**Remote-controlled tank kit for schools**

**Who and why**
- Science teachers want a vehicle that a pair of pupils aged 10 and up can build in two lessons, then drive and take home.
- It should show motors, tracks and radio control at work.

**What we are**
- A maker of school science kits, 20,000 of this one a year.
- Money for at most ten new moulds, all small.
- Our bench staff solder and test the electronics. The pupils do the rest with glue and simple hand tools.

**What it must do**
- Run forward and back at 0.25 m/s or more, and turn on the spot.
- Obey our 27.145 MHz hand transmitter, supplied separately, across a 10 m classroom.
- Run for 2 hours on one set of alkaline AA cells (14.5 mm across, 50.5 mm long): 4.5 V, 2.3 W.
- Let pupils change the cells without undoing a screw.
- Pass over things 10 mm high lying between the tracks.

**Limits**
- Built size, over everything that sticks out: 300 mm long, 170 mm wide, 230 mm high, to fit a classroom shelf.
- Mass with cells: 400 g at most.

**What it must survive**
- A hand leaning on the middle of the deck: 100 N.
- One front wheel driven into a wall: 20 N, pushing the wheel backward.
- Dry, dusty classroom floors and indoor storage.

**Safety**
- Toy standard EN 71-1, with attention to wire ends and projecting points.
- A jammed tank must not damage itself.
- Pupils must not be able to plug the cells into a motor output.

**Cost**
- €7 ex works, without cells and transmitter. The school pays about €20.

---

**What the brief asks of each track**

At the 400 g limit the tank weighs 3.9 N. Turning on the spot is the hardest regular duty, because the ground under the road wheels is scrubbed sideways. With road axles 41 mm from the middle and friction of 0.6, the resisting moment is 0.6 × 3.9 × 41 = 96 N mm. Tracks 120 mm apart must each push 0.8 N. At a wheel radius of 18 mm that is 0.0144 N m.

The supply gives 2.3 W / 4.5 V = 0.5 A, so two hours take about 1 Ah from three AA cells in series.

**Choices of layout**

| Question | Chosen | Alternative, and why it loses |
|---|---|---|
| Steering | One gearmotor per track | One motor with clutches cannot run the tracks against each other without a reversing gear, and that needs more moulds |
| Track drive | Studded tyre, by friction | A toothed sprocket passes the full stall pull, 0.06 N m / 0.018 m = 3.3 N, into a jammed track and must match its pitch |
| Cells | On the deck, under a pull-off turret | In the glued hull, the cells would need a hatch with a catch of its own |
| Road wheels | Each loose on its rod | A pair fixed to one axle drags when the tracks run opposite ways |

**Drive: speed, torque and a jammed track**

The €7 aim rules out our own gearbox. A stock TT gearmotor with 48:1 reduction gives 150 rpm and 0.02 N m running, against the 0.0144 needed, and 0.06 N m at stall. End wheels 36 mm over the studs meet the track at a radius of 17.8 mm: 2.5 rev/s × 2π × 17.8 = 280 mm/s. Wheels of 30 mm would give only 236 mm/s.

The track is a stock rubber loop, 24 mm wide and 405 mm long when free. The wheels stretch it by 30 mm, which gives about 2.1 N of tension without a tensioner. A dusty tyre should still pass 1.7 N, twice what a turn needs, and a clean one about 2.2 N. That is below the 3.3 N stall pull, so a jammed track should slip when driven forward on fresh cells. At 3 V the stall pull is only 2.2 N, and the motor may stall forward too. In reverse the short front run tightens, and a clean tyre may hold until the motor stalls. These grip figures are estimates to be tested.

The track's inward guides run 0.3 mm from the tyre faces. All tyres share one inboard plane. The wider end tyres have a groove for the guide row that runs outside the road tyres.

**The wheel that meets the wall**

The drive wheel's middle lies 22.8 mm outside the gearbox. To the 20 N from the wall come 4 N from the two runs of track. Where the shaft's flats begin, the moment is 24 × 21.3 = 510 N mm. On a section modulus of 10.4 mm³ that is 49 MPa, against about 60 for acetal, without counting the steel pin inside. The hub's boss therefore reaches through the outer face of the side plate and grips 7.3 mm of the flats. At its mouth it would see about 10 MPa if it took the whole moment. The two M3 gearbox screws share about 17 N (24 × 22.8 / 31.6).

Between the gearbox's two journals, 17.3 mm apart, a 2 mm steel pin alone joins the halves of the shaft. The inner journal holds back 24 × 23.7 / 17.3 = 33 N, and 13.9 mm from it the pin sees 33 × 13.9 / 0.785 = 580 MPa. A soft pin would bend, so we order the gearmotor with a pin of spring steel, the material that carries 610 MPa in the road wheels' rods. It still needs a test.

**A hull that takes a leaning hand**

Deck and floor have tabs that glue into slots in two side plates. With 100 N in its middle and support only at the tabs, 52 mm away, the deck sees 50 × 52 / (80 × 3² / 6) = 22 MPa. Basswood plywood takes some 40 MPa along the grain. A 2 mm sheet would see 49 MPa, so the sheet is 3 mm throughout. A hand on the turret loads its plate, between posts 67 mm apart, with 50 × 33.5 / (36 × 3² / 6) = 31 MPa.

The load goes on through two rods to four road wheels, 26 N each with the tank's weight. A 2 mm spring steel rod sees 26 × 18.5 / 0.785 = 610 MPa, about half of the 1200 MPa or so at which it yields. It bends enough to let the hull sink about 2.6 mm from its 13.5 mm of ground clearance. A 1.5 mm rod would sink about 8 mm.

The rods are 144 mm long and end level with the tracks. At 150 mm their tips, with only a small chamfer, would stand 3 mm outside, where a child could fall on them.

**Getting at the cells**

The turret plate stands 20 mm above the deck on three posts and clears the 17.5 mm holder by 2.5 mm. Each post clicks into the deck with two barbed prongs, ramped both ways, so the turret pulls off whole. The dome is foam, which keeps the top light and grips the barrel without glue.

**Pieces and how we make them**

| Pieces | Material | Process, and what it asks |
|---|---|---|
| Deck, 2 side plates, floor, turret plate | Plywood, 3 mm | Laser cut; flat outlines, no dies |
| 2 drive hubs, 2 idler hubs, 4 road hubs | ABS | Injection moulded; 1° draft, thin walls |
| 4 end tyres, 4 road tyres | TPE | Injection moulded; four splits form the tread, then the tyre is stripped off its core |
| 6 retainers | TPE | Injection moulded |
| 3 posts | PP | Injection moulded; two slides round the barbs |
| Dome | Foam | Expanded in a mould, then drilled |
| 6 spacers, 2 standoffs | PP | Cut from tube |
| 3 axles | Spring steel | Cut, chamfered, blackened; one length |
| Barrel | Maple | Sawn dowel |
| Antenna | Stainless spring steel 301 | Wire bending |
| Receiver | FR4 | Etched, soldered, tuned |

Drive wheels and idlers share one tyre, and all road wheels are alike, so eight moulds are enough. Bought parts are the gearmotors, tracks, cell holder, switch, connectors, motor capacitors, tape pad and fasteners.

**Wiring that pupils can't get wrong**

The receiver hangs under the rear deck. Holder, switch and supply plug are one soldered harness, whose plug drops through a slot in the deck. The supply connector has 2.5 mm pitch and the motor connectors 2 mm, so the cells can't enter a motor output. Swapping the motor plugs only swaps the sides. A resettable fuse holds 1.5 A and trips at 3 A. The floor stops at 40 mm behind the middle, which leaves the tuning coil open from below.

**Order of building**

1. Fit holder, antenna, switch and receiver to the deck.
2. Screw a gearmotor to each side plate, then glue deck and floor between the sides.
3. Plug in the leads.
4. Pass the rods through. Add the spacers and the wheels with their tyres on, then the drive wheels' screws and the retainers.
5. Stretch the tracks over the wheels.
6. Put in the cells, try both directions and click the finished turret on.

**Check against the brief**

| Target | Verdict |
|---|---|
| Built by two pupils in two lessons | To be tested |
| 20,000 a year, ten moulds | Met: eight moulds, no dies for the wood |
| 0.25 m/s | Missed as the cells run down: 0.28 m/s at 150 rpm and 4.5 V, to be tested and less with the motor fuses, but at 1.2 V a cell, with 1.1 V lost in the motor, 0.28 × (3.6 − 1.1) / (4.5 − 1.1) = 0.21 m/s. It takes a faster gearmotor or larger end wheels |
| Turn on the spot | To be tested for grip; the torque is enough, 0.0144 of 0.02 N m |
| 10 m range | To be tested |
| 4.5 V, 2.3 W | Met: three cells, 0.5 A |
| 2 hours | To be tested with real cells |
| Cells without a screw | Met; about 11 N a post to pull off, to be tested |
| 10 mm clearance | Met: 13.5 mm |
| 300 × 170 × 230 mm | Met: 272 long from barrel tip to antenna, 144 over the tracks and rods, 205 to the antenna's loop |
| 400 g | To be weighed; estimated at 320 g |
| 100 N on the deck | Met by calculation |
| 20 N on a wheel | To be tested: shaft and hub hold by calculation, and so does the spring steel pin inside the gearbox, at about 580 of some 1200 MPa |
| Jammed tank | Missed: the tyre should slip first going forward on fresh cells, but in reverse or on worn cells the motor may stall and overheat; each needs its own fuse |
| Cells kept out of motor outputs | Met by the two connector sizes |
| Dust, indoor storage | To be tested, storage also for the track's tension |
| EN 71-1 | To be tested, with the antenna's wire ends and the barrel's tip; the rod tips end level with the tracks. The rear receiver screw stands 4.9 mm above its nut and must be shortened from 16 to 12 mm, like the front one |
| €7 | Not costed; stock gearmotors and tracks, shared tyres and laser-cut wood serve it, but the gearmotor's maker may charge for the spring steel pin |

These weak spots stay open:
- The track's tension falls as the rubber relaxes, and nothing takes it up. The side plates need further idler holes behind the present ones.
- When both motors start, the supply dips and may hide the radio code for an estimated 30 to 50 ms. The receiver's logic needs a larger capacitor than 47 µF, fed through a diode.

**Stalled motors**

Both motors stalled draw 2 A, above what the fuse holds but below its trip point. Each motor needs its own resettable fuse, which the model that follows doesn't have yet, and this holds up its release.

The fuse must hold the 0.25 A of running and trip in a stall on cells run down to 3 V. Without the fuse's own resistance that stall draws 1 A × 3 / 4.5 = 0.67 A. The motor has 4.5 V / 1 A = 4.5 Ω, so a fuse of 1 Ω would lower it to 3 / 5.5 = 0.55 A, and the speed at 4.5 V to about 0.26 m/s. A fuse has to be found that suits both; then test whether it trips before the motor overheats, whether it lasts through long turns on the spot, and how much speed it costs.

design.py (build123d, millimetres) builds the pieces and their assembly, and ends with product, the parts list, where each made piece names the folder of its shop programs. Its other words: bodies: what moves as one, the first standing still; joins: how the copies of a body hold; joints: a tree, each at 0 in the pose drawn; holds_by: the pair that keeps a setting, or hand, or load; couples: gears, screws, belts and cables; rolls: how it runs on the floor; cables: drawn only; order: each copy with the way it comes from, and how far; show: about six seconds of the product at work; along: threaded on before the wire is fixed; yearly: how many are made in a year; spec: the ratings, loads, sizes and flows of such a product; drives: what moves each axis. Part 1 of 2:

FILE: design.py
"""Plywood radio-controlled tank kit: two gearmotors, skid steering, three AA cells."""
import math
from collections import namedtuple
from functools import cache

from build123d import *


# ---- Hull. The barrel end is the front (+x), the right side is -y.
PLY = 3
HULL_L, HULL_W = 180, 80  # width between the side plates
SIDE_BOTTOM, SIDE_H, SIDE_END_H, SIDE_FLAT, SIDE_CORNER_R = 13.5, 45, 30, 80, 2
DECK_SUNK = 4
FLOOR_Z = 21
FLOOR_L = 80
TAB_W, DECK_TAB_X, FLOOR_TAB_X, TAB_PLAY, SHEET_PLAY = 11, 52, 26, 0.3, 0.1
SHAFT_HOLE_D, NUB_HOLE_D = 9.5, 4.4
PLUG_SLOT_AT, PLUG_SLOT_L, PLUG_SLOT_W, PLUG_SLOT_R = (-50, 30), 7.5, 5.5, 1  # passes the supply harness with its plug on
M2_CLEAR, M25_CLEAR, M3_CLEAR, TAPPING_CLEAR, TAPPING_PILOT = 2.4, 2.9, 3.4, 2.2, 1.3
SIDE_TOP = SIDE_BOTTOM + SIDE_H
DECK_TOP = SIDE_TOP - DECK_SUNK
DECK_Z = DECK_TOP - PLY
SIDE_OUT = HULL_W / 2 + PLY

# ---- Running gear
DRIVE_X, IDLER_X, END_Z = 78, -80, 38
ROAD_X, ROAD_Z = 41, 17.5
TRACK_Y = 60  # middle plane of road wheels and track
AXLE_D, AXLE_L, AXLE_CHAMFER = 2, 144, 0.3  # the tips end level with the tracks
RUN_BORE, PRESS_BORE, END_PLAY, LEAD_IN = 2.2, 1.95, 0.2, 0.3
SPACER_D, SPACER_L = 6.5, 12
RETAINER_D, RETAINER_L, RETAINER_BORE = 4.5, 3.5, 1.7
DRAFT, PIN_DRAFT = 1, 0.6
SLOPE, PIN_SLOPE = math.tan(math.radians(DRAFT)), math.tan(math.radians(PIN_DRAFT))
HUB_IN_Y = SIDE_OUT + SPACER_L + 2 * END_PLAY

TYRE_R, TYRE_W, TYRE_SHOULDER_R = 17.2, 15, 1.2
TYRE_WALL, TYRE_STRETCH = 2.2, 0.3
STUD_H, STUD_D, STUD_TIP_D, STUDS, STUD_ROWS = 0.8, 2.8, 1.7, 18, (-5.3, -2.4, 0.6, 5.3)
RIM_R, RIM_W, RIM_WALL = 11.5, 14.6, 1
DRUM_R, BACK_RIB_T, BACK_RIB_H = 14.5, 1, 2.5
RIM_BAND_H, TYRE_LIP_T, TYRE_LIP_R = 0.6, 1.2, 13.5
KEYS, KEY_R, KEY_AT = 6, 0.7, 14.3  # round ribs on the drum that drive the tyre
WEB_Z, WEB_T = 1.8, 1.2
SPOKE_W, SPOKE_H, SPOKE_GROOVE_W, SPOKE_GROOVE_L, SPOKE_GROOVE_AT = 3.4, 1.8, 1.2, 4, 6.8
ARC_RIB_R, ARC_RIB_W, ARC_RIB_H = 5.6, 1, 0.7
WINDOW_IN, WINDOW_OUT, WINDOW_W, WINDOW_R = 6.3, 9.9, 4, 0.3
CAP_D, CAP_TOP = 7, 5.2
DRIVE_BOSS_D, DRIVE_GRIP, WELL_D, WELL_FLOOR = 8.6, 0.05, 4, 2
AXLE_BOSS_D, BEARING_L, RELIEF_D = 4.8, 9, 2.4

ROAD_R, ROAD_W = 15, 9.4
TREAD_DEPTH, TREAD_GROOVE_W, TREAD_ROWS, TREAD_BLOCKS = 0.4, 0.6, 5, 36
ROAD_RIM_R, ROAD_FACE_Z, ROAD_FACE_T = 12, 4.9, 2.6
ROAD_BEAD_H, ROAD_BEAD_W = 0.5, 2
ROAD_SPOKES, ROAD_SPOKE_W, ROAD_WINDOW_IN, ROAD_WINDOW_OUT, ROAD_WINDOW_R = 6, 1.9, 4.8, 10.4, 0.9
ROAD_DOT_D, ROAD_DOT_AT = 1, 3.5

BARS, BAR_L, BAR_EDGE, BAR_CROWN = 45, 6.6, 1.2, 2.1
BAR_RIB_W, BAR_RIB_H, CLEAT, CLEAT_H, CLEAT_AT = 1, 0.4, 1.8, 0.25, 5
LINK_W, LINK_T, LINK_ROOT, LINK_BACK = 1.4, 1.2, 0.1, 0.45
GUIDE_H, GUIDE_PLAY = 2, 0.3  # each link stands inward as a square-sided guide
SAG_ANGLE = 1  # the top run hangs a little between the end wheels
STUD_SQUEEZE = 0.2  # the bars press on the end tyres' studs
TRACK_FREE_L = 405  # stretched by 30 on the wheels it pulls with 2.1 N, and a dusty tyre (friction 0.4) still drives it with 1.7 N
# The inboard faces of all four tyres run along one row of guides. The next row bears on the road tyres' outer faces
# and runs in a groove of the wider end tyres, and the edge row bears on the end tyres' outer faces.
END_Y = TRACK_Y + (TYRE_W - ROAD_W) / 2
GUIDE_LANES = (ROAD_W / 2 + GUIDE_PLAY, END_Y - TRACK_Y + TYRE_W / 2 + GUIDE_PLAY)  # from the track's middle
TRACK_W = 2 * (GUIDE_LANES[1] + LINK_W)
GROOVE_R, GROOVE_W, GROOVE_Z = 15.7, LINK_W + 2 * GUIDE_PLAY, ROAD_W - TYRE_W / 2

# ---- TT gearmotor, bought complete: x along the motor from the output shaft, z along the shaft, outward
BOX_FRONT, BOX_REAR, BOX_H, SHELL_H, BOX_CORNER_R, BOX_EDGE_R = 11, -26.8, 22.4, 9.5, 4, 0.6
LUG_L, LUG_W, LUG_T, LUG_HOLE_D = 5, 5, 2.6, 2.1
SHAFT_D, SHAFT_AF, SHAFT_OUT, FLAT_L = 5.4, 3.7, 9, 7.5  # TT wheel shaft
MOUNT_X, MOUNT_PITCH, MOUNT_HOLE_D, MOUNT_BOSS_R = -20.6, 17.5, 3.1, 2.6  # TT fixing holes
SHELL_WALL, BULKHEAD_X = 1.2, -25.4
NECK_END, NECK_R, NECK_FLAT = -38, 11.15, 8.6
PEGS = ((8.3, 8.4, 1.75), (-24.2, 8.9, 2.6))  # x, y, radius of the boss
PEG_D, PEG_L, PEG_HOLE_D = 1.5, 2.5, 1.55
CASE_SCREW_AT, CASE_BOSS_R, CASE_CLEAR, CASE_HEAD_D, CASE_SEAT_Z, CORE_OUT_Z = (-23.8, 5.4), 2.7, 1.9, 3.5, 7.6, 1.5
JOURNAL_BORE, JOURNAL_BOSS_R, JOURNAL_Z = 5.5, 4, 7.8
PIN_D, PIN_SEAT_D, GEAR_BORE, PIN_BOSS_R, LAY_PIN_L, MAIN_PIN_L = 2, 2, 2.05, 2.2, 18, 28
LAY_PIN_Z, INNER_BOSS_Z, OUTER_BOSS_Z, NUB_D, NUB_H = -8.2, 5, 7.2, 4, 2
HOOK_X, HOOK_L, HOOK_W, HOOK_H = -31, 2.6, 4, 0.8
STRAP_T, STRAP_W, STRAP_BEND_R, STRAP_END, STRAP_HOLE_D = 0.8, 9, 3, -27.5, 4
STRAP_WINDOW_L, STRAP_WINDOW_W, STRAP_GAP = 3.2, 4.4, 0.03
BOX_Y = HULL_W / 2 - SHELL_H
SHAFT_END = SHELL_H + SHAFT_OUT

# Gears, 48:1 in four stages: teeth, profile shift, from z, to z
MODULE, PRESSURE_ANGLE, BACKLASH, STUB_ADDENDUM = 0.5, 20, 0.1, 0.8
MOTOR_PINION = (8, 0.4, 0, 4)
CROWN_TEETH, CROWN_IN, CROWN_OUT, CROWN_BACK = 30, 7.3, 8.5, -4.2
CROWN_PINION = (10, 0.4, -3, 1.3)
SECOND_WHEEL, SECOND_PINION = (36, -0.4, -1, 1), (18, 0, 1, 5)
THIRD_WHEEL, THIRD_PINION = (28, 0, 3, 4.5), (14, 0.25, 4.5, 7.1)
OUTPUT_WHEEL = (32, -0.25, 5.2, 7.6)
GEAR_HUB_D, COLLAR_D, COLLAR_T = 4, 7, 1
PIN_STOP = MAIN_PIN_L / 2  # output gear and stub are pressed home on the pin's ends
LAY_X = -MODULE * (SECOND_PINION[0] + THIRD_WHEEL[0]) / 2
STAGES = (OUTPUT_WHEEL[0] / THIRD_PINION[0], THIRD_WHEEL[0] / SECOND_PINION[0], SECOND_WHEEL[0] / CROWN_PINION[0], CROWN_TEETH / MOTOR_PINION[0])
WHEEL_ANGLE = 15

# Size 130 motor
MOTOR_X, PINION_X = -27, -21.6
CAN_D, CAN_AF, CAN_L, CAN_WALL, CAN_BOSS_D, CAN_BOSS_L, CAN_PLAY = 20, 15, 20, 0.6, 6, 1.6, 0.05
END_CAP_L, END_BOSS_D, END_BOSS_L, BUSH_BORE = 5, 10, 2, 2.06
ROTOR_FRONT, ROTOR_REAR, ARMATURE_D, ARMATURE_L, ARMATURE_Z = 9.5, -28, 12.4, 9, -14
MAGNET_BORE, MAGNET_W, MAGNET_L = 13.2, 11, 12
TAG_T, TAG_W, TAG_L, MOTOR_TAG_AT = 0.3, 1.8, 3.5, 7.5
DISC_D, DISC_T, DISC_LEAD_D, DISC_OFF = 5, 2, 0.5, 6
MOTOR_BACK = CAN_L + END_CAP_L
STRAP_BACK = MOTOR_X - MOTOR_BACK - END_BOSS_L

# ---- Turret
POST_W, POST_L, POST_CORNER_R = 5, 20, 0.5
PRONG_W, PRONG_T, PRONG_SPAN, PRONG_PLAY, BARB_H, BARB_LAND, PRONG_NOSE = 3, 0.8, 3.4, 0.1, 0.4, 0.3, 1.2
POST_POCKET_L = 11
POSTS = ((33.5, 0), (-33.5, -8), (-33.5, 8))
PLATE_L, PLATE_W, PLATE_CORNER_R = 75, 36, 1
DOME_R, DOME_X, DOME_EDGE_R = 24.5, -5, 1.5
PAD_W, PAD_T = 25, 1.5
BARREL_D, BARREL_RISE, BARREL_Z = 5, 12.5, 8.5  # its axis crosses the dome's at that height
BARREL_L, BARREL_START, DOME_SQUEEZE = 175, -12, 0.25
PLATE_Z = DECK_TOP + POST_L
DOME_Z = PLATE_Z + PLY + PAD_T

# ---- Supply
CELL_D, CELL_L, CELL_PIP_D, CELL_PIP_L = 14.3, 50.3, 5.1, 1.2  # IEC LR6
HOLDER_L, HOLDER_W, HOLDER_H, HOLDER_CORNER_R = 59, 47.6, 17.5, 7
HOLDER_END, HOLDER_WALL, HOLDER_FLOOR, HOLDER_SIDE_H = 1.8, 1.2, 2.2, 13.4
NOTCH_L, NOTCH_Z, END_SLOT_W, CELL_PITCH = 18, 7.3, 3, 15.2
EYELET_D, EYELET_BORE, EYELET_RIM_D, EYELET_RIM_T, EYELET_SEAT_D, EYELET_SEAT_DEPTH = 2.6, 1.7, 4, 0.5, 9, 0.6
CONTACT_D, COIL_WIRE, COIL_R, COIL_TIP_R, COIL_TURNS = 8, 0.6, 3.4, 2, 3
CELL_BAY_D, CELL_LIP = 14.6, 0.35
HOLDER_SCREWS = ((-12, -CELL_PITCH / 2), (12, CELL_PITCH / 2))
CELL_Z = HOLDER_FLOOR + CELL_D / 2
HOLDER_IN = HOLDER_L / 2 - HOLDER_END
CONTACT_X = HOLDER_IN - TAG_T - EYELET_RIM_T
COIL_L = 2 * CONTACT_X - CELL_L
HOLDER_EXITS, HOLDER_EXIT_Z = {"red": 26.5, "black": 14}, 3.2  # holes in the left wall that grip the leads

SWITCH_AT, SWITCH_L, SWITCH_W, SWITCH_H, SWITCH_CORNER = (-67.5, 4.5), 17.5, 12, 6, 1.5
SWITCH_GROOVE_W, SWITCH_GROOVE_DEPTH, SWITCH_GROOVE_PITCH = 1, 0.6, 10.5
SWITCH_COLLAR_D, SWITCH_COLLAR_H, BUTTON_D, BUTTON_H, SWITCH_TAG_AT, SWITCH_TAG_Z = 8.5, 1, 5.4, 3, 2, 2.5
BUTTON_TRAVEL = 1.5

# ---- Receiver, under the deck with its parts downward
BOARD_X, BOARD_L, BOARD_W, BOARD_T, BOARD_CORNER_R, BOARD_HOLE_D = -55, 36, 46, 1.6, 2, 2.7
BOARD_HOLES = ((-13, 18), (9, -18))  # on the board
STANDOFF_D, STANDOFF_L = 5, 4
Series = namedtuple("Series", "pitch length width height pin hole_d plug_length plug_height")
JST_PH = Series(2, 5.9, 4.5, 6, 0.5, 0.75, 5.9, 6.8)  # two-way, for the motors
JST_EH = Series(2.5, 7.5, 3.8, 6, 0.64, 1, 7, 6.5)  # two-way, for the supply: neither series' plug enters the other's socket
SOCKETS = {"supply": (-14, 4), "right": (14, 7), "left": (14, -6)}
SOCKET_SERIES = {"supply": JST_EH, "right": JST_PH, "left": JST_PH}
ANTENNA_PAD, ANTENNA_PAD_D = (-15, -19), 0.7
TUNING_COIL_AT, TUNING_COIL_PITCH, TUNING_COIL_HOLE_D = (0.8, -13.5), 4, 1
SOCKET_WALL, SOCKET_FLOOR, PIN_TAIL, PLUG_GRIP = 0.5, 1.2, 1.2, 0.02
BOARD_Z = DECK_Z - STANDOFF_L
ANTENNA_D, ANTENNA_RISE = 0.6, 77
ANTENNA_AT, EYE_R, ANTENNA_FOOT, ANTENNA_BEND_R = (-76.5, 14), 1.4, 5, 2
ANTENNA_L, LOOP_R, LOOP_ANGLE, LOOP_LEG, EYE_LEG = 150, 2, 190, 8, 2
RING_TAG_D, RING_TAG_L = 4.5, 7
LEAD_D = 1.1  # 26 AWG

# Screws: thread, head diameter, head height; nuts: thread, across flats, height
TAPPING_17, PAN_M2, PAN_M25, PAN_M3 = (1.7, 3.2, 1.4), (2, 4, 1.6), (2.5, 5, 2.1), (3, 5.6, 2.4)
CASE_SCREW_L, POST_SCREW_L, WHEEL_SCREW_L = 12, 8, 6
NUT_M2, NUT_M25, NUT_M3 = (2, 4, 1.6), (2.5, 5, 2), (3, 5.5, 2.4)
INSERT_D, INSERT_H = 3.8, 0.6  # collar of the M2 lock nut
WAVE_M25, WAVE_M3, WAVE_T = (6, 2.7), (7, 3.2), 0.5  # spring washers, pressed flat

BASE = (Align.CENTER, Align.CENTER, Align.MIN)


def level(z):
    return Plane.XY.offset(z)


def polar(r, degrees):
    return Vector(r * math.cos(math.radians(degrees)), r * math.sin(math.radians(degrees)))


def turned(points):
    """A solid of revolution about z from (r, z) corners."""
    with BuildPart() as part:
        with BuildSketch(Plane.XZ):
            Polygon(*points, align=None)
        revolve(axis=Axis.Z)
    return part.part


def boss(r, root, tip):
    """A drafted round boss, r at its tip."""
    return turned([(0, root), (r + abs(tip - root) * SLOPE, root), (r, tip), (0, tip)])


def cored(d, root, tip):
    """The hole that a drafted core pin leaves, d at its tip."""
    return turned([(0, root), (d / 2 + abs(tip - root) * PIN_SLOPE, root), (d / 2, tip), (0, tip)])


def bore(d, z0, z1, lead=LEAD_IN):
    """A through bore with a lead-in at both mouths."""
    r = d / 2
    return turned([(0, z0), (r + lead, z0), (r, z0 + lead), (r, z1 - lead), (r + lead, z1), (0, z1)])


def blind(d, mouth, bottom, lead=LEAD_IN):
    """A blind bore along +z with a lead-in."""
    r = d / 2
    return turned([(0, mouth), (r + lead, mouth), (r, mouth + lead), (r, bottom), (0, bottom)])


def block(x0, x1, y0, y1, z0, z1):
    return Solid.make_box(x1 - x0, y1 - y0, z1 - z0, Plane((x0, y0, z0)))


def flatted(d, across):
    """A round with two flats that face along x."""
    with BuildSketch() as sketch:
        Circle(d / 2)
        Rectangle(across, 2 * d, mode=Mode.INTERSECT)
    return sketch.sketch


def tube(d, hole, length):
    with BuildPart() as part:
        with BuildSketch():
            Circle(d / 2)
            Circle(hole / 2, mode=Mode.SUBTRACT)
        extrude(amount=length)
    return part.part


# ---------------------------------------------------------------- Plywood

def make_side_plate():
    """x along the hull, y the height above the ground."""
    knee = SIDE_TOP - SIDE_END_H
    with BuildPart() as part:
        with BuildSketch() as outline:
            Polygon((-SIDE_FLAT / 2, SIDE_BOTTOM), (SIDE_FLAT / 2, SIDE_BOTTOM), (HULL_L / 2, knee), (HULL_L / 2, SIDE_TOP),
                    (-HULL_L / 2, SIDE_TOP), (-HULL_L / 2, knee), align=None)
            fillet(outline.vertices(), SIDE_CORNER_R)
            with Locations(*[(s * x, z + PLY / 2) for s in (-1, 1) for x, z in ((DECK_TAB_X, DECK_Z), (FLOOR_TAB_X, FLOOR_Z))]):
                Rectangle(TAB_W + TAB_PLAY, PLY + SHEET_PLAY, mode=Mode.SUBTRACT)
            with Locations((IDLER_X, END_Z), (-ROAD_X, ROAD_Z), (0, ROAD_Z), (ROAD_X, ROAD_Z)):  # the middle hole is a spare
                Circle(RUN_BORE / 2, mode=Mode.SUBTRACT)
            with Locations((DRIVE_X, END_Z)):
                Circle(SHAFT_HOLE_D / 2, mode=Mode.SUBTRACT)
                with Locations((LAY_X, 0)):
                    Circle(NUB_HOLE_D / 2, mode=Mode.SUBTRACT)
                with Locations((MOUNT_X, -MOUNT_PITCH / 2), (MOUNT_X, MOUNT_PITCH / 2)):
                    Circle(M3_CLEAR / 2, mode=Mode.SUBTRACT)
        extrude(amount=PLY)
    return part.part


def tabbed(length, tab_x):
    with BuildSketch() as sketch:
        Rectangle(length, HULL_W)
        with Locations((-tab_x, 0), (tab_x, 0)):
            Rectangle(TAB_W, 2 * SIDE_OUT)
    return sketch.sketch


def on_deck(x, y):
    """Where a point of the receiver lies on the deck."""
    return BOARD_X + x, -y


def make_deck():
    with BuildPart() as part:
        with BuildSketch():
            add(tabbed(HULL_L, DECK_TAB_X))
            for d, places in ((M2_CLEAR, (*HOLDER_SCREWS, ANTENNA_AT)), (M25_CLEAR, [on_deck(*p) for p in BOARD_HOLES])):
                with Locations(*places):
                    Circle(d / 2, mode=Mode.SUBTRACT)
            with Locations(*POSTS):
                Rectangle(PRONG_W + TAB_PLAY, PRONG_SPAN + PRONG_PLAY, mode=Mode.SUBTRACT)
            with Locations(PLUG_SLOT_AT):
                RectangleRounded(PLUG_SLOT_L, PLUG_SLOT_W, PLUG_SLOT_R, mode=Mode.SUBTRACT)
        extrude(amount=PLY)
    return part.part


def make_floor_plate():
    with BuildPart() as part:
        extrude(tabbed(FLOOR_L, FLOOR_TAB_X), amount=PLY)
    return part.part


def make_turret_plate():
    with BuildPart() as part:
        with BuildSketch():
            RectangleRounded(PLATE_L, PLATE_W, PLATE_CORNER_R)
            with Locations(*POSTS):
                Circle(TAPPING_CLEAR / 2, mode=Mode.SUBTRACT)
        extrude(amount=PLY)
    return part.part


# ---------------------------------------------------------------- Turret

PRONG_L = PLY + BARB_H + BARB_LAND + PRONG_NOSE


def make_post():
    """A square pillar. Two prongs key it in the deck and click under it; their barbs are ramped both ways, so the turret pulls off by hand.
    Its gate mark lies on the -x side, which is turned toward the cell holder."""
    inner, outer = PRONG_SPAN / 2 - PRONG_T, PRONG_SPAN / 2
    with BuildPart() as part:
        with BuildSketch():
            RectangleRounded(POST_W, POST_W, POST_CORNER_R)
        extrude(amount=POST_L)
        with BuildSketch(Plane.YZ):
            Polygon((inner, 0), (inner, -PRONG_L), (outer - LEAD_IN / 2, -PRONG_L), (outer + BARB_H, PRONG_NOSE - PRONG_L),
                    (outer + BARB_H, -PLY - BARB_H + PRONG_PLAY / 2), (outer, -PLY + PRONG_PLAY / 2), (outer, 0), align=None)
            mirror(about=Plane.YZ)
        extrude(amount=PRONG_W / 2, both=True)
        with BuildSketch():
            Rectangle(PRONG_W, 2 * inner)
        extrude(amount=POST_POCKET_L, taper=PIN_DRAFT, mode=Mode.SUBTRACT)
        add(cored(TAPPING_PILOT - (POST_L - POST_POCKET_L) * PIN_SLOPE, POST_L, POST_POCKET_L), mode=Mode.SUBTRACT)
    return part.part


BARREL_WAY = Vector(math.cos(math.radians(BARREL_RISE)), 0, math.sin(math.radians(BARREL_RISE)))
BARREL_SEAT = Plane(Vector(0, 0, BARREL_Z) + BARREL_WAY * BARREL_START, x_dir=(0, 1, 0), z_dir=BARREL_WAY)


def half_ball():
    with BuildPart() as part:
        with BuildSketch(Plane.XZ) as section:
            Circle(DOME_R)
            Rectangle(2 * DOME_R, 2 * DOME_R, align=Align.MIN, mode=Mode.INTERSECT)
            fillet(section.vertices().sort_by(Axis.X)[-1], DOME_EDGE_R)
        revolve(axis=Axis.Z)
    return part.part


def make_dome():
    with BuildPart() as part:
        add(half_ball())
        with BuildSketch(BARREL_SEAT):
            Circle(BARREL_D / 2 - DOME_SQUEEZE)
        extrude(amount=DOME_R - BARREL_START, mode=Mode.SUBTRACT)
    return part.part


def make_barrel():
    with BuildPart() as part:
        Cylinder(BARREL_D / 2, BARREL_L, align=BASE)
    return part.part


def make_tape_pad():
    with BuildPart() as part:
        Box(PAD_W, PAD_W, PAD_T, align=BASE)
    return part.part


# ---------------------------------------------------------------- Wheels: z along the axle, outward from the middle plane

def make_axle():
    with BuildPart() as part:
        Cylinder(AXLE_D / 2, AXLE_L)
        chamfer(part.edges().filter_by(GeomType.CIRCLE), AXLE_CHAMFER)
    return part.part


def make_spacer():
    return tube(SPACER_D, RUN_BORE, SPACER_L)


def make_retainer():
    with BuildPart() as part:
        add(boss(RETAINER_D / 2, 0, RETAINER_L))
        add(bore(RETAINER_BORE, 0, RETAINER_L), mode=Mode.SUBTRACT)
    return part.part


HUB_PARTING = WEB_Z + WEB_T / 2


def end_hub():
    """Drum, rim, sunk web, three raised spokes, three ribs behind and the cap, common to drive wheels and idlers."""
    edge, band, top, back = RIM_W / 2, TYRE_W / 2 - TYRE_WALL, WEB_Z + WEB_T, TYRE_LIP_T - TYRE_W / 2
    crest, inside, skirt = RIM_R + RIM_BAND_H, RIM_R - RIM_WALL, DRUM_R - (HUB_PARTING - back) * SLOPE
    key = boss(KEY_R, HUB_PARTING, back)
    with BuildPart() as part:
        add(turned([(0, WEB_Z), (skirt - RIM_WALL - (WEB_Z - back) * SLOPE, WEB_Z), (skirt - RIM_WALL, back), (skirt, back), (DRUM_R, HUB_PARTING),
                    (DRUM_R, top), (crest, top), (crest - (band - top) * SLOPE, band), (RIM_R, band), (RIM_R - (edge - band) * SLOPE, edge),
                    (inside, edge), (inside - (edge - top) * SLOPE, top), (0, top)]))
        with PolarLocations(KEY_AT, KEYS, start_angle=180 / KEYS):
            add(key)
        with BuildSketch(level(top)):
            Circle(ARC_RIB_R + ARC_RIB_W / 2)
            Circle(ARC_RIB_R - ARC_RIB_W / 2, mode=Mode.SUBTRACT)
        extrude(amount=ARC_RIB_H)
        with BuildSketch(level(top)):
            with PolarLocations(0, 3):
                Rectangle(inside, SPOKE_W, align=(Align.MIN, Align.CENTER))
        extrude(amount=SPOKE_H)
        with BuildSketch(level(WEB_Z)):
            with PolarLocations(0, 3, start_angle=60):
                Rectangle(skirt - RIM_WALL / 2, BACK_RIB_T, align=(Align.MIN, Align.CENTER))
        extrude(amount=-BACK_RIB_H)
        add(boss(CAP_D / 2, top, CAP_TOP))
        with BuildSketch(level(top + SPOKE_H)):
            with PolarLocations(SPOKE_GROOVE_AT, 3):
                Rectangle(SPOKE_GROOVE_L, SPOKE_GROOVE_W)
        extrude(amount=-SPOKE_H / 2, mode=Mode.SUBTRACT)
        with BuildSketch(level(WEB_Z)) as windows:
            with PolarLocations(0, 6, start_angle=30):
                Polygon((WINDOW_IN, 0), (WINDOW_OUT, -WINDOW_W / 2), (WINDOW_OUT, WINDOW_W / 2), align=None)
            fillet(windows.vertices(), WINDOW_R)
        extrude(amount=WEB_T, mode=Mode.SUBTRACT)
    return part.part


SHAFT_STOP = BOX_Y + SHAFT_END - END_Y
DRIVE_BOSS_END = SHAFT_STOP - FLAT_L + END_PLAY  # the boss reaches into the side plate's hole, over the whole length of the flats
WELL_Z = SHAFT_STOP + WELL_FLOOR


def make_drive_hub():
    with BuildPart() as socket:  # for the TT wheel shaft, pressed in on its flats as far as a shoulder
        add(cored(SHAFT_D - DRIVE_GRIP, DRIVE_BOSS_END, SHAFT_STOP))
        Box(SHAFT_AF - DRIVE_GRIP, DRIVE_BOSS_D, -2 * DRIVE_BOSS_END, mode=Mode.INTERSECT)
    with BuildPart() as part:
        add(end_hub())
        add(cored(DRIVE_BOSS_D, WEB_Z, DRIVE_BOSS_END))
        add(socket.part, mode=Mode.SUBTRACT)
        add(turned([(0, DRIVE_BOSS_END), (SHAFT_D / 2 + LEAD_IN, DRIVE_BOSS_END), (0, DRIVE_BOSS_END + SHAFT_D / 4)]), mode=Mode.SUBTRACT)
        add(boss(WELL_D / 2, CAP_TOP, WELL_Z), mode=Mode.SUBTRACT)  # for the screw that keeps the wheel on
        add(cored(CASE_CLEAR, SHAFT_STOP, WELL_Z), mode=Mode.SUBTRACT)
    return part.part


def make_idler_hub():
    with BuildPart() as part:
        add(end_hub())
        add(boss(AXLE_BOSS_D / 2, WEB_Z, HUB_IN_Y - END_Y))
        add(bore(RUN_BORE, HUB_IN_Y - END_Y, CAP_TOP), mode=Mode.SUBTRACT)
        add(cored(RELIEF_D, HUB_IN_Y - END_Y, CAP_TOP - BEARING_L), mode=Mode.SUBTRACT)
    return part.part


def make_end_tyre():
    bead = RIM_R - TYRE_STRETCH
    with BuildPart() as part:
        with BuildSketch(Plane.XZ) as section:
            with Locations((bead, 0)):
                Rectangle(TYRE_R - bead, TYRE_W, align=(Align.MIN, Align.CENTER))
            fillet(section.vertices().group_by(Axis.X)[-1], TYRE_SHOULDER_R)
            with Locations((0, TYRE_W / 2 - TYRE_WALL)):  # a deep side wall outside, a short lip inside
                Rectangle(2 * (DRUM_R - TYRE_STRETCH), TYRE_W - TYRE_WALL - TYRE_LIP_T, align=(Align.CENTER, Align.MAX), mode=Mode.SUBTRACT)
                Rectangle(2 * TYRE_LIP_R, TYRE_W, align=(Align.CENTER, Align.MAX), mode=Mode.SUBTRACT)
            with Locations((GROOVE_R, GROOVE_Z)):  # for a row of the track's guides
                Rectangle(TYRE_R, GROOVE_W, align=Align.MIN, mode=Mode.SUBTRACT)
        revolve(axis=Axis.Z)
        with BuildSketch(level(TYRE_W / 2 - TYRE_WALL)):
            with PolarLocations(KEY_AT, KEYS, start_angle=180 / KEYS):
                Circle(KEY_R)
        extrude(amount=TYRE_WALL + TYRE_LIP_T - TYRE_W, mode=Mode.SUBTRACT)
        stud = turned([(0, -STUD_H), (STUD_D / 2, -STUD_H), (STUD_TIP_D / 2, STUD_H), (0, STUD_H)])
        add([Rot(0, 0, (k + row % 2 / 2) * 360 / STUDS) * Pos(TYRE_R, 0, z) * Rot(0, 90, 0) * stud
             for row, z in enumerate(STUD_ROWS) for k in range(STUDS)])
    return part.part


ROAD_WEB_Z = ROAD_FACE_Z - ROAD_FACE_T


def make_road_hub():
    back, inside, bead = HUB_IN_Y - TRACK_Y, ROAD_RIM_R - RIM_WALL, ROAD_BEAD_W / 2
    lean = (ROAD_FACE_Z - bead) * SLOPE
    with BuildSketch() as window:
        Circle(ROAD_WINDOW_OUT)
        Circle(ROAD_WINDOW_IN, mode=Mode.SUBTRACT)
        with PolarLocations(0, ROAD_SPOKES):
            Rectangle(ROAD_RIM_R, ROAD_SPOKE_W, align=(Align.MIN, Align.CENTER), mode=Mode.SUBTRACT)
        fillet(window.vertices(), ROAD_WINDOW_R)
    with BuildPart() as part:
        add(turned([(0, ROAD_WEB_Z), (inside - (ROAD_WEB_Z - back) * SLOPE, ROAD_WEB_Z), (inside, back), (ROAD_RIM_R - lean, back),
                    (ROAD_RIM_R, -bead), (ROAD_RIM_R + ROAD_BEAD_H, -bead / 2), (ROAD_RIM_R + ROAD_BEAD_H, bead / 2), (ROAD_RIM_R, bead),
                    (ROAD_RIM_R - lean, ROAD_FACE_Z), (0, ROAD_FACE_Z)]))
        add(boss(AXLE_BOSS_D / 2, ROAD_WEB_Z, back))
        with BuildSketch(level(ROAD_WEB_Z)):
            add(window.sketch)
            with PolarLocations(ROAD_DOT_AT, ROAD_SPOKES, start_angle=180 / ROAD_SPOKES):
                Circle(ROAD_DOT_D / 2)
        extrude(amount=ROAD_FACE_T, mode=Mode.SUBTRACT)
        add(bore(RUN_BORE, back, ROAD_FACE_Z), mode=Mode.SUBTRACT)
    return part.part


def make_road_tyre():
    """The tread runs out square to both sides, which the track's guides bear on."""
    seat, root, bead = ROAD_RIM_R - TYRE_STRETCH, ROAD_R - TREAD_DEPTH, ROAD_BEAD_W / 2
    row_pitch = (ROAD_W + TREAD_GROOVE_W) / TREAD_ROWS
    with BuildPart() as part:
        with BuildSketch(Plane.XZ):
            Polygon((seat, -ROAD_W / 2), (root, -ROAD_W / 2), (root, ROAD_W / 2), (seat, ROAD_W / 2), (seat, bead),
                    (seat + ROAD_BEAD_H, bead / 2), (seat + ROAD_BEAD_H, -bead / 2), (seat, -bead), align=None)
        revolve(axis=Axis.Z)
        for row in range(TREAD_ROWS):
            with BuildSketch(level(row * row_pitch - ROAD_W / 2)):
                Circle(ROAD_R)
                Circle(root - TREAD_DEPTH, mode=Mode.SUBTRACT)
                with PolarLocations(ROAD_R, TREAD_BLOCKS, start_angle=(row % 2 + 0.5) * 180 / TREAD_BLOCKS):
                    Rectangle(3 * TREAD_DEPTH, TREAD_GROOVE_W, mode=Mode.SUBTRACT)
            extrude(amount=row_pitch - TREAD_GROOVE_W)
    return part.part


# ---------------------------------------------------------------- Track, bought: x along the hull, y the height, z across

WRAP_R = TYRE_R + STUD_H - STUD_SQUEEZE
TRACK_WHEELS = ((ROAD_X, ROAD_Z, ROAD_R), (DRIVE_X, END_Z, WRAP_R), (IDLER_X, END_Z, WRAP_R), (-ROAD_X, ROAD_Z, ROAD_R))


@cache
def track_line():
    """The line that the bars' inner faces follow, from the middle of the ground run forward."""
    def normal(a, b):
        span = Vector(b[0] - a[0], b[1] - a[1])
        return math.degrees(math.atan2(span.Y, span.X) - math.acos((a[2] - b[2]) / span.length))

    nose, tail = normal(*TRACK_WHEELS[:2]), normal(*TRACK_WHEELS[2:])
    wraps = ((-90, nose), (nose, 90 + SAG_ANGLE), (90 - SAG_ANGLE, tail), (tail, 270))
    with BuildLine():
        front, drive, idler, rear = (CenterArc((x, y), r, on, (off - on) % 360) for (x, y, r), (on, off) in zip(TRACK_WHEELS, wraps))
        middle = Vector(0, ROAD_Z - ROAD_R)
        runs = (Line(middle, front @ 0), front, Line(front @ 1, drive @ 0), drive, TangentArc(drive @ 1, idler @ 0, tangent=drive % 1),
                idler, Line(idler @ 1, rear @ 0), rear, Line(rear @ 1, middle))
    return [run.edge() for run in runs]


def track_frame(bar):
    """At that bar's middle: x along the track, y outward, z across."""
    run = sum(edge.length for edge in track_line()) * (bar / BARS % 1)
    for edge in track_line():
        if run <= edge.length:
            return Plane(edge @ (run / edge.length), x_dir=edge % (run / edge.length), z_dir=(0, 0, -1))
        run -= edge.length


def track_bar():
    def crowned(rise):
        with BuildSketch(Plane.YZ) as section:
            with BuildLine():
                Polyline((BAR_EDGE + rise, -TRACK_W / 2), (0, -TRACK_W / 2), (0, TRACK_W / 2), (BAR_EDGE + rise, TRACK_W / 2))
                ThreePointArc((BAR_EDGE + rise, TRACK_W / 2), (BAR_CROWN + rise, 0), (BAR_EDGE + rise, -TRACK_W / 2))
            make_face()
        return section.sketch

    plate, rib = crowned(0), crowned(BAR_RIB_H)
    with BuildPart() as part:
        extrude(plate, amount=BAR_L / 2, both=True)
        for s in (-1, 1):
            extrude(Pos(s * (BAR_L - BAR_RIB_W) / 2, 0, 0) * rib, amount=BAR_RIB_W / 2, both=True)
        with Locations(*[(0, BAR_CROWN - CLEAT / 2 + CLEAT_H / 2, s * CLEAT_AT) for s in (-1, 1)]):
            Box(CLEAT, CLEAT, CLEAT)
    return part.part


def make_track():
    """One soft loop, as stretched over the wheels: crowned bars tied by four rows of links, whose humps guide the wheels."""
    def wave(root, crest):
        point = lambda bar, rise: track_frame(bar).from_local_coords((0, rise))
        return Wire([Edge.make_three_point_arc(point(k, root), point(k + 0.5, crest), point(k + 1, root)) for k in range(BARS)])

    links, bar = Face(wave(LINK_ROOT + LINK_T, LINK_BACK), [wave(LINK_ROOT, -GUIDE_H)]), track_bar()
    rows = [Solid.extrude(Pos(0, 0, s * lane) * links, (0, 0, s * LINK_W)) for lane in GUIDE_LANES for s in (-1, 1)]
    with BuildPart() as part:
        add(rows + [track_frame(k).location * bar for k in range(BARS)])
    return part.part


# ---------------------------------------------------------------- Gears of the bought gearmotor

def involute(angle):
    return math.tan(angle) - angle


def half_tooth(teeth, shift, r):
    """Half the angle, in radians, that a tooth takes up at radius r."""
    alpha = math.radians(PRESSURE_ANGLE)
    base = MODULE * teeth / 2 * math.cos(alpha)
    thickness = MODULE * (math.pi / 2 + 2 * shift * math.tan(alpha)) - BACKLASH / 2
    return thickness / (MODULE * teeth) + involute(alpha) - involute(math.acos(min(base / r, 1)))


def tip_radius(teeth, shift):
    return MODULE * (teeth / 2 + shift + (STUB_ADDENDUM if shift > 0.3 else 1))


def spur(teeth, shift, z0, z1):
    """An involute spur gear with a tooth on +x."""
    tip, root = tip_radius(teeth, shift), MODULE * (teeth / 2 + shift - 1.25)
    start = max(MODULE * teeth / 2 * math.cos(math.radians(PRESSURE_ANGLE)), root)
    edges = []
    for k in range(teeth):
        at = lambda r, side, n=k: polar(r, n * 360 / teeth + side * math.degrees(half_tooth(teeth, shift, r)))
        edges += [Edge.make_three_point_arc(at(start, s), at((start + tip) / 2, s), at(tip, s)) for s in (-1, 1)]
        edges += [Edge.make_line(at(tip, -1), at(tip, 1)), Edge.make_line(at(root, 1), at(root, -1, k + 1))]
        if start > root:
            edges += [Edge.make_line(at(root, s), at(start, s)) for s in (-1, 1)]
    with BuildPart() as part:
        with BuildSketch(level(z0)):
            make_face(edges)
        extrude(amount=z1 - z0)
    return part.part


CROWN_ROOT = -tip_radius(*MOTOR_PINION[:2]) - MODULE / 4
CROWN_TIP = -MODULE * (MOTOR_PINION[0] / 2 + MOTOR_PINION[1] - STUB_ADDENDUM)


def crown_tooth():
    """A face-gear tooth: at each radius, the rack that the motor pinion rolls on there."""
    teeth, shift = MOTOR_PINION[:2]
    with BuildPart() as part:
        for r in (CROWN_IN, CROWN_OUT - LEAD_IN / 3):
            rolling = r * teeth / CROWN_TEETH
            flank = math.tan(math.acos(MODULE * teeth / 2 * math.cos(math.radians(PRESSURE_ANGLE)) / rolling))
            half = lambda z: math.pi * r / CROWN_TEETH - rolling * half_tooth(teeth, shift, rolling) - BACKLASH / 2 - (z + rolling) * flank
            with BuildSketch(Plane.YZ.offset(r)):
                Polygon((-half(CROWN_ROOT), CROWN_ROOT), (half(CROWN_ROOT), CROWN_ROOT), (half(CROWN_TIP), CROWN_TIP), (-half(CROWN_TIP), CROWN_TIP), align=None)
        loft(ruled=True)
    return part.part


def make_motor_pinion():
    with BuildPart() as part:
        add(spur(*MOTOR_PINION))
        add(bore(PRESS_BORE, *MOTOR_PINION[2:], LEAD_IN / 2), mode=Mode.SUBTRACT)
    return part.part


def make_crown_gear():
    """It stands on the inner shell's boss, where the tooth force holds it."""
    foot, head, face = -INNER_BOSS_Z, CROWN_PINION[3], CROWN_PINION[2]
    with BuildPart() as part:
        add(turned([(0, CROWN_BACK), (CROWN_OUT, CROWN_BACK), (CROWN_OUT, CROWN_ROOT), (CROWN_IN - LEAD_IN / 3, CROWN_ROOT), (CROWN_IN - LEAD_IN, face), (0, face)]))
        tooth = crown_tooth()
        with PolarLocations(0, CROWN_TEETH):
            add(tooth)
        add(spur(*CROWN_PINION))
        add(boss(GEAR_HUB_D / 2, CROWN_BACK, foot))
        add(bore(GEAR_BORE, foot, head, LEAD_IN / 2), mode=Mode.SUBTRACT)
    return part.part


COLLAR_Z = END_PLAY - JOURNAL_Z


def make_second_gear():
    foot = COLLAR_Z + COLLAR_T + END_PLAY
    with BuildPart() as part:
        add(spur(*SECOND_WHEEL))
        add(spur(*SECOND_PINION))
        add(boss(GEAR_HUB_D / 2, SECOND_WHEEL[2], foot))
        add(bore(GEAR_BORE, foot, SECOND_PINION[3], LEAD_IN / 2), mode=Mode.SUBTRACT)
    return part.part


def make_third_gear():
    foot = CROWN_PINION[3] + END_PLAY / 2
    with BuildPart() as part:
        add(spur(*THIRD_WHEEL))
        add(spur(*THIRD_PINION))
        add(boss(GEAR_HUB_D / 2 - LEAD_IN / 3, THIRD_WHEEL[2], foot))
        add(bore(GEAR_BORE, foot, THIRD_PINION[3], LEAD_IN / 2), mode=Mode.SUBTRACT)
    return part.part


def shaft_end(root):
    """Journal and double-flatted end of the TT wheel shaft. The pilot for the wheel screw leaves a shoulder, which shuts the main pin in."""
    with BuildPart() as part:
        add(turned([(0, root), (SHAFT_D / 2, root), (SHAFT_D / 2, SHAFT_END - LEAD_IN), (SHAFT_D / 2 - LEAD_IN, SHAFT_END), (0, SHAFT_END)]))
        with Locations(*[(s * (SHAFT_AF + SHAFT_D) / 2, 0, SHAFT_END - FLAT_L) for s in (-1, 1)]):
            Box(SHAFT_D, SHAFT_D, FLAT_L, align=BASE, mode=Mode.SUBTRACT)
        add(cored(TAPPING_PILOT - (SHAFT_END - PIN_STOP) * PIN_SLOPE, SHAFT_END, PIN_STOP), mode=Mode.SUBTRACT)
    return part.part


def make_output_gear():
    with BuildPart() as part:
        add(spur(*OUTPUT_WHEEL))
        add(shaft_end(OUTPUT_WHEEL[3]))
        add(blind(PRESS_BORE, OUTPUT_WHEEL[2], PIN_STOP, LEAD_IN / 2), mode=Mode.SUBTRACT)
    return part.part


def make_shaft_stub():
    """The inner end of the wheel shaft; z runs inward."""
    with BuildPart() as part:
        add(boss(COLLAR_D / 2, -COLLAR_Z, -COLLAR_Z - COLLAR_T))
        add(shaft_end(-COLLAR_Z))
        add(blind(PRESS_BORE, -COLLAR_Z - COLLAR_T, PIN_STOP, LEAD_IN / 2), mode=Mode.SUBTRACT)
    return part.part


# ---------------------------------------------------------------- Its shells: z from the seam outward

def pair(x, y):
    return (x, -y), (x, y)


def at_pair(shape, x, y):
    return [Pos(*p) * shape for p in pair(x, y)]


def drafted_box(rear, front, width, corner, height):
    with BuildPart() as part:
        with BuildSketch() as plan:
            with Locations(((rear + front) / 2, 0)):
                Rectangle(front - rear, width)
            fillet(plan.vertices().group_by(Axis.X)[-1], corner)
        extrude(amount=height, taper=DRAFT)
    return part.part


def half_barrel(r, flat, rear, front):
    """Half of the motor's flatted round, with drafted ends."""
    with BuildPart() as part:
        with BuildSketch(Plane.YZ.offset(rear - 1)):
            Circle(r)
        extrude(amount=front - rear + 2)
        add(drafted_box(rear, front, 4 * r, 1, flat), mode=Mode.INTERSECT)
    return part.part


@cache
def shell():
    """What the two shells have in common."""
    floor = SHELL_H - SHELL_WALL
    with BuildPart() as room:
        add(drafted_box(BULKHEAD_X, BOX_FRONT - SHELL_WALL, BOX_H - 2 * SHELL_WALL, BOX_CORNER_R - SHELL_WALL, floor))
        for x, y, r in (*PEGS, (MOUNT_X, MOUNT_PITCH / 2, MOUNT_BOSS_R), (*CASE_SCREW_AT, CASE_BOSS_R)):
            add(at_pair(boss(r, floor, 0), x, y), mode=Mode.SUBTRACT)
        add(boss(JOURNAL_BOSS_R, floor, JOURNAL_Z), mode=Mode.SUBTRACT)
    can_flat = CAN_AF / 2 + CAN_PLAY
    with BuildPart() as part:
        add(drafted_box(BOX_REAR, BOX_FRONT, BOX_H, BOX_CORNER_R, SHELL_H))
        fillet(part.edges().group_by(Axis.Z)[-1], BOX_EDGE_R)
        add(half_barrel(NECK_R, NECK_FLAT, NECK_END, BOX_REAR + SHELL_WALL / 2))
        with BuildSketch():
            with Locations((BOX_FRONT + LUG_L / 2 - 0.5, 0)):
                RectangleRounded(LUG_L + 1, LUG_W, 0.8)
        extrude(amount=LUG_T / 2)
        with BuildSketch(Plane.XZ):  # strap hook, ramped toward the motor
            Polygon((HOOK_X - HOOK_L, NECK_FLAT), (HOOK_X, NECK_FLAT), (HOOK_X, NECK_FLAT + HOOK_H), (HOOK_X - HOOK_L / 3, NECK_FLAT + HOOK_H), align=None)
        extrude(amount=HOOK_W / 2, both=True)
        add(room.part, mode=Mode.SUBTRACT)
        add(half_barrel(CAN_D / 2 + CAN_PLAY, can_flat, NECK_END - 1, MOTOR_X + can_flat * SLOPE), mode=Mode.SUBTRACT)
        with BuildSketch(Plane.YZ.offset(MOTOR_X)):  # seat of the motor's boss
            Circle(CAN_BOSS_D / 2 + CAN_PLAY)
        extrude(amount=BULKHEAD_X - MOTOR_X + LEAD_IN, mode=Mode.SUBTRACT)
        add(bore(JOURNAL_BORE, JOURNAL_Z, SHELL_H, LEAD_IN / 2), mode=Mode.SUBTRACT)
        add(at_pair(cored(MOUNT_HOLE_D, 0, SHELL_H), MOUNT_X, MOUNT_PITCH / 2), mode=Mode.SUBTRACT)
        with Locations((BOX_FRONT + LUG_L / 2, 0)):
            Cylinder(LUG_HOLE_D / 2, LUG_T, mode=Mode.SUBTRACT)
    return part.part


def pin_seat(mouth, bottom):
    return Pos(LAY_X, 0, 0) * blind(PIN_SEAT_D, mouth, bottom)


def make_inner_shell():
    with BuildPart() as part:
        add(shell())
        add(Pos(LAY_X, 0, 0) * boss(PIN_BOSS_R, SHELL_H - SHELL_WALL, INNER_BOSS_Z))
        add(pin_seat(INNER_BOSS_Z, -LAY_PIN_Z), mode=Mode.SUBTRACT)
        for x, y, _ in PEGS:
            add(at_pair(cored(PEG_HOLE_D - SHELL_H * PIN_SLOPE, 0, SHELL_H), x, y), mode=Mode.SUBTRACT)
        add(at_pair(cored(TAPPING_PILOT - SHELL_H * PIN_SLOPE, 0, SHELL_H), *CASE_SCREW_AT), mode=Mode.SUBTRACT)
    return part.part


def make_outer_shell():
    peg = turned([(0, 0), (PEG_D / 2, 0), (PEG_D / 2, LEAD_IN - PEG_L), (PEG_D / 2 - LEAD_IN, -PEG_L), (0, -PEG_L)])
    with BuildPart() as part:
        add(shell())
        add(Pos(LAY_X, 0, 0) * boss(PIN_BOSS_R, SHELL_H - SHELL_WALL, OUTER_BOSS_Z))
        add(Pos(LAY_X, 0, 0) * boss(NUB_D / 2, SHELL_H, SHELL_H + NUB_H))  # locates the gearbox in the side plate
        add(pin_seat(OUTER_BOSS_Z, LAY_PIN_Z + LAY_PIN_L + END_PLAY), mode=Mode.SUBTRACT)
        for x, y, _ in PEGS:
            add(at_pair(peg, x, y))
        add(at_pair(cored(PEG_HOLE_D, SHELL_H, CORE_OUT_Z), *PEGS[1][:2]), mode=Mode.SUBTRACT)
        add(at_pair(cored(CASE_CLEAR, 0, CASE_SEAT_Z), *CASE_SCREW_AT), mode=Mode.SUBTRACT)
        add(at_pair(cored(CASE_HEAD_D, SHELL_H, CASE_SEAT_Z), *CASE_SCREW_AT), mode=Mode.SUBTRACT)
    return part.part


STRAP_IN = NECK_FLAT + STRAP_GAP


def make_motor_strap():
    with BuildPart() as part:
        for out, draft, mode in ((STRAP_T, PIN_DRAFT, Mode.ADD), (0, -PIN_DRAFT, Mode.SUBTRACT)):
            with BuildSketch(Plane.XZ):
                RectangleRounded(2 * (out - STRAP_BACK), 2 * (STRAP_IN + out), STRAP_BEND_R + out)
            extrude(amount=STRAP_W / 2, both=True, taper=draft, mode=mode)
        with Locations((STRAP_END, 0)):
            Box(HULL_L, BOX_H, BOX_H, align=(Align.MIN, Align.CENTER, Align.CENTER), mode=Mode.SUBTRACT)
        with Locations((HOOK_X - STRAP_WINDOW_L / 2, 0)):
            Box(STRAP_WINDOW_L, STRAP_WINDOW_W, BOX_H, mode=Mode.SUBTRACT)
        with BuildSketch(Plane.YZ.offset(STRAP_BACK)):
            Circle(STRAP_HOLE_D / 2)
        extrude(amount=-2 * STRAP_T, mode=Mode.SUBTRACT)
    return part.part


# ---------------------------------------------------------------- Its size 130 motor: shaft along +z from the front face

def make_motor_can():
    with BuildPart() as part:
        extrude(flatted(CAN_D, CAN_AF), amount=-CAN_L)
        fillet(part.edges().group_by(Axis.Z)[-1], CAN_WALL)
        Cylinder(CAN_BOSS_D / 2, CAN_BOSS_L, align=BASE)
        extrude(Pos(0, 0, -CAN_WALL) * flatted(CAN_D - 2 * CAN_WALL, CAN_AF - 2 * CAN_WALL), amount=-CAN_L, mode=Mode.SUBTRACT)
        Cylinder(BUSH_BORE / 2, CAN_L, mode=Mode.SUBTRACT)
        with BuildSketch(level(ARMATURE_Z + (ARMATURE_L - MAGNET_L) / 2)):  # two magnets
            Circle((CAN_D - CAN_WALL) / 2)
            Circle(MAGNET_BORE / 2, mode=Mode.SUBTRACT)
            Rectangle(MAGNET_W, CAN_D, mode=Mode.INTERSECT)
        extrude(amount=MAGNET_L)
    return part.part


def make_motor_cap():
    with BuildPart() as part:
        extrude(Pos(0, 0, -CAN_L) * flatted(CAN_D, CAN_AF), amount=-END_CAP_L)
        fillet(part.edges().group_by(Axis.Z)[0], 1)
        with Locations((0, 0, -MOTOR_BACK - END_BOSS_L)):
            Cylinder(END_BOSS_D / 2, END_BOSS_L, align=BASE)
        extrude(Pos(0, 0, -CAN_L) * flatted(CAN_D - 4 * CAN_WALL, CAN_AF - 4 * CAN_WALL), amount=1 - END_CAP_L, mode=Mode.SUBTRACT)
        Cylinder(BUSH_BORE / 2, -2 * ROTOR_REAR, mode=Mode.SUBTRACT)
    return part.part


def make_motor_rotor():
    """Shaft, thrust washer, three wound poles and commutator."""
    r, washer, commutator = PIN_D / 2, -CAN_WALL - END_PLAY, 1 + END_PLAY - MOTOR_BACK
    with BuildPart() as part:
        add(turned([(0, ROTOR_REAR), (r, ROTOR_REAR), (r, commutator), (2 * r, commutator), (2 * r, washer), (r, washer),
                    (r, ROTOR_FRONT - END_PLAY), (r - END_PLAY, ROTOR_FRONT), (0, ROTOR_FRONT)]))
        with BuildSketch(level(ARMATURE_Z)):
            Circle(ARMATURE_D / 2)
            with PolarLocations(ARMATURE_D / 2, 3, start_angle=60):
                Rectangle(ARMATURE_D / 2, 1.4, mode=Mode.SUBTRACT)
        extrude(amount=ARMATURE_L)
        with PolarLocations(ARMATURE_D / 4, 3):
            with Locations((0, 0, ARMATURE_Z + ARMATURE_L / 2)):
                Box(3, 4.5, ARMATURE_L + 4)
    return part.part


def make_solder_tag():
    """Stands on z = 0, with an eye for the lead."""
    with BuildPart() as part:
        Box(TAG_W, TAG_T, TAG_L, align=BASE)
        with Locations((0, 0, TAG_L - TAG_W / 2)):
            Cylinder(TAG_W / 4, 2 * TAG_T, rotation=(90, 0, 0), mode=Mode.SUBTRACT)
    return part.part

def make_motor_capacitor():
    """Ceramic disc behind the strap, its leads bent to the motor's tags."""
    reach = MOTOR_TAG_AT - (TAG_T + DISC_LEAD_D) / 2
    with BuildPart() as part:
        with BuildLine(Plane.YZ) as lead:
            FilletPolyline((-reach, -MOTOR_BACK - 0.5), (-reach, -MOTOR_BACK - DISC_OFF), (reach, -MOTOR_BACK - DISC_OFF), (reach, -MOTOR_BACK - 0.5), radius=1)
        with BuildSketch(Plane(lead.line @ 0, z_dir=lead.line % 0)):
            Circle(DISC_LEAD_D / 2)
        sweep(path=lead.line)
        with Locations((0, 0, -MOTOR_BACK - DISC_OFF)):
            Cylinder(DISC_D / 2, DISC_T)
    return part.part


# ---------------------------------------------------------------- Cell holder, cells and switch, bought

def make_holder():
    with BuildSketch() as cell_rooms:  # each cell clicks in past two lips
        with Locations(*[(k * CELL_PITCH, CELL_Z) for k in (-1, 0, 1)]):
            Circle(CELL_BAY_D / 2)
            Rectangle(CELL_D - 2 * CELL_LIP, HOLDER_H, align=(Align.CENTER, Align.MIN))
    with BuildPart() as part:
        with BuildSketch(Plane.YZ) as end:
            Rectangle(HOLDER_W, HOLDER_H, align=(Align.CENTER, Align.MIN))
            fillet(end.vertices().group_by(Axis.Y)[-1], HOLDER_CORNER_R)
        extrude(amount=HOLDER_L / 2, both=True)
        with BuildSketch(Plane.YZ):
            with Locations((0, HOLDER_FLOOR)):
                Rectangle(HOLDER_W - 2 * HOLDER_WALL, CELL_D / 2, align=(Align.CENTER, Align.MIN))
                Rectangle(2 * CELL_PITCH, HOLDER_H, align=(Align.CENTER, Align.MIN))
            add(cell_rooms.sketch)
        extrude(amount=HOLDER_IN, both=True, mode=Mode.SUBTRACT)
        with BuildSketch(Plane.XZ):  # low sides, finger notch, slots that let the sides spring
            with Locations((0, HOLDER_SIDE_H)):
                Rectangle(2 * HOLDER_IN, HOLDER_H, align=(Align.CENTER, Align.MIN))
            with Locations((0, NOTCH_Z)):
                RectangleRounded(NOTCH_L, HOLDER_H, 1, align=(Align.CENTER, Align.MIN))
            with Locations(*[(s * (HOLDER_IN - END_SLOT_W / 2), NOTCH_Z) for s in (-1, 1)]):
                Rectangle(END_SLOT_W, HOLDER_H, align=(Align.CENTER, Align.MIN))
        extrude(amount=HOLDER_W / 2, both=True, mode=Mode.SUBTRACT)
        with BuildSketch(Plane.YZ):  # cradles between the cells
            with Locations((0, HOLDER_FLOOR)):
                Rectangle(2 * CELL_PITCH, HOLDER_SIDE_H - HOLDER_FLOOR, align=(Align.CENTER, Align.MIN))
            add(cell_rooms.sketch, mode=Mode.SUBTRACT)
        extrude(amount=NOTCH_L / 3, both=True)
        for s in (-1, 1):
            with Locations(*[Plane((s * HOLDER_L / 2, k * CELL_PITCH, CELL_Z), z_dir=(s, 0, 0)).location for k in (-1, 0, 1)]):
                CounterBoreHole(EYELET_D / 2, EYELET_SEAT_D / 2, EYELET_SEAT_DEPTH, HOLDER_END)
        with Locations(*HOLDER_SCREWS):
            Cylinder(M2_CLEAR / 2, HOLDER_FLOOR, align=BASE, mode=Mode.SUBTRACT)
        with Locations(*[Plane((x, HOLDER_W / 2, HOLDER_EXIT_Z), z_dir=(0, 1, 0)).location for x in HOLDER_EXITS.values()]):
            Hole(LEAD_D / 2 + 0.05, HOLDER_WALL)
    return part.part


def make_holder_eyelet():
    """z from the holder's middle toward an end wall."""
    seat, r = HOLDER_L / 2 - EYELET_SEAT_DEPTH, EYELET_D / 2
    return turned([(EYELET_BORE / 2, CONTACT_X), (CONTACT_D / 2, CONTACT_X), (CONTACT_D / 2, CONTACT_X + EYELET_RIM_T), (r, CONTACT_X + EYELET_RIM_T),
                   (r, seat), (EYELET_RIM_D / 2, seat), (EYELET_RIM_D / 2, seat + EYELET_RIM_T), (EYELET_BORE / 2, seat + EYELET_RIM_T)])


def make_holder_spring():
    """Conical coil, drawn a little into the eyelet and the cell that it presses on."""
    def on_coil(t):
        return polar(COIL_R + (COIL_TIP_R - COIL_R) * t, 360 * COIL_TURNS * t) + Vector(0, 0, COIL_WIRE / 4 + (COIL_L - COIL_WIRE / 2) * t)

    steps = 4 * COIL_TURNS
    with BuildPart() as part:
        with BuildLine() as coil:
            arc = ThreePointArc(on_coil(0), on_coil(0.5 / steps), on_coil(1 / steps))
            for k in range(2, steps + 1):
                arc = TangentArc(arc @ 1, on_coil(k / steps), tangent=arc % 1)
        with BuildSketch(Plane(coil.wire() @ 0, z_dir=coil.wire() % 0)):
            Circle(COIL_WIRE / 2)
        sweep(path=coil.wire())
    return part.part


def contact_strip(eyes, start, end):
    """A strip on the inside of an end wall, under the eyelets at those y."""
    with BuildPart() as part:
        with BuildSketch(Plane.YZ.offset(HOLDER_IN)):
            middle = (Vector(start) + Vector(end)) / 2
            SlotCenterPoint(middle, end, TAG_W)
            with Locations(*[(y, CELL_Z) for y in eyes]):
                Circle(CONTACT_D / 2)
                Circle(EYELET_D / 2, mode=Mode.SUBTRACT)
        extrude(amount=-TAG_T)
    return part.part


def make_holder_link():
    return contact_strip((-CELL_PITCH, 0), (-CELL_PITCH, CELL_Z), (0, CELL_Z))


def make_holder_terminal():
    """Lies flat inside the wall, under the end of its cell; the lead is crimped to its foot. Plus and minus are at opposite corners."""
    return contact_strip((CELL_PITCH,), (CELL_PITCH, CELL_Z), (CELL_PITCH, HOLDER_EXIT_Z))


def make_cell():
    with BuildPart() as part:
        Cylinder(CELL_D / 2, CELL_L - CELL_PIP_L, align=BASE)
        chamfer(part.edges().filter_by(GeomType.CIRCLE), 0.4)
        Cylinder(CELL_PIP_D / 2, CELL_L, align=BASE)
    return part.part


def make_switch():
    with BuildPart() as part:
        with BuildSketch() as plan:
            Rectangle(SWITCH_W, SWITCH_L)
            chamfer(plan.vertices(), SWITCH_CORNER)
            with GridLocations(SWITCH_W, SWITCH_GROOVE_PITCH, 2, 2):
                Rectangle(2 * SWITCH_GROOVE_DEPTH, SWITCH_GROOVE_W, mode=Mode.SUBTRACT)
        extrude(amount=SWITCH_H)
        Cylinder(SWITCH_COLLAR_D / 2, SWITCH_H + SWITCH_COLLAR_H, align=BASE)
        floor, roof = SWITCH_H - 2 - BUTTON_TRAVEL, SWITCH_H - 1
        add(turned([(0, floor), (BUTTON_D / 2 + 0.9, floor), (BUTTON_D / 2 + 0.9, roof), (BUTTON_D / 2 + 0.1, roof),
                    (BUTTON_D / 2 + 0.1, SWITCH_H + SWITCH_COLLAR_H), (0, SWITCH_H + SWITCH_COLLAR_H)]), mode=Mode.SUBTRACT)
    return part.part
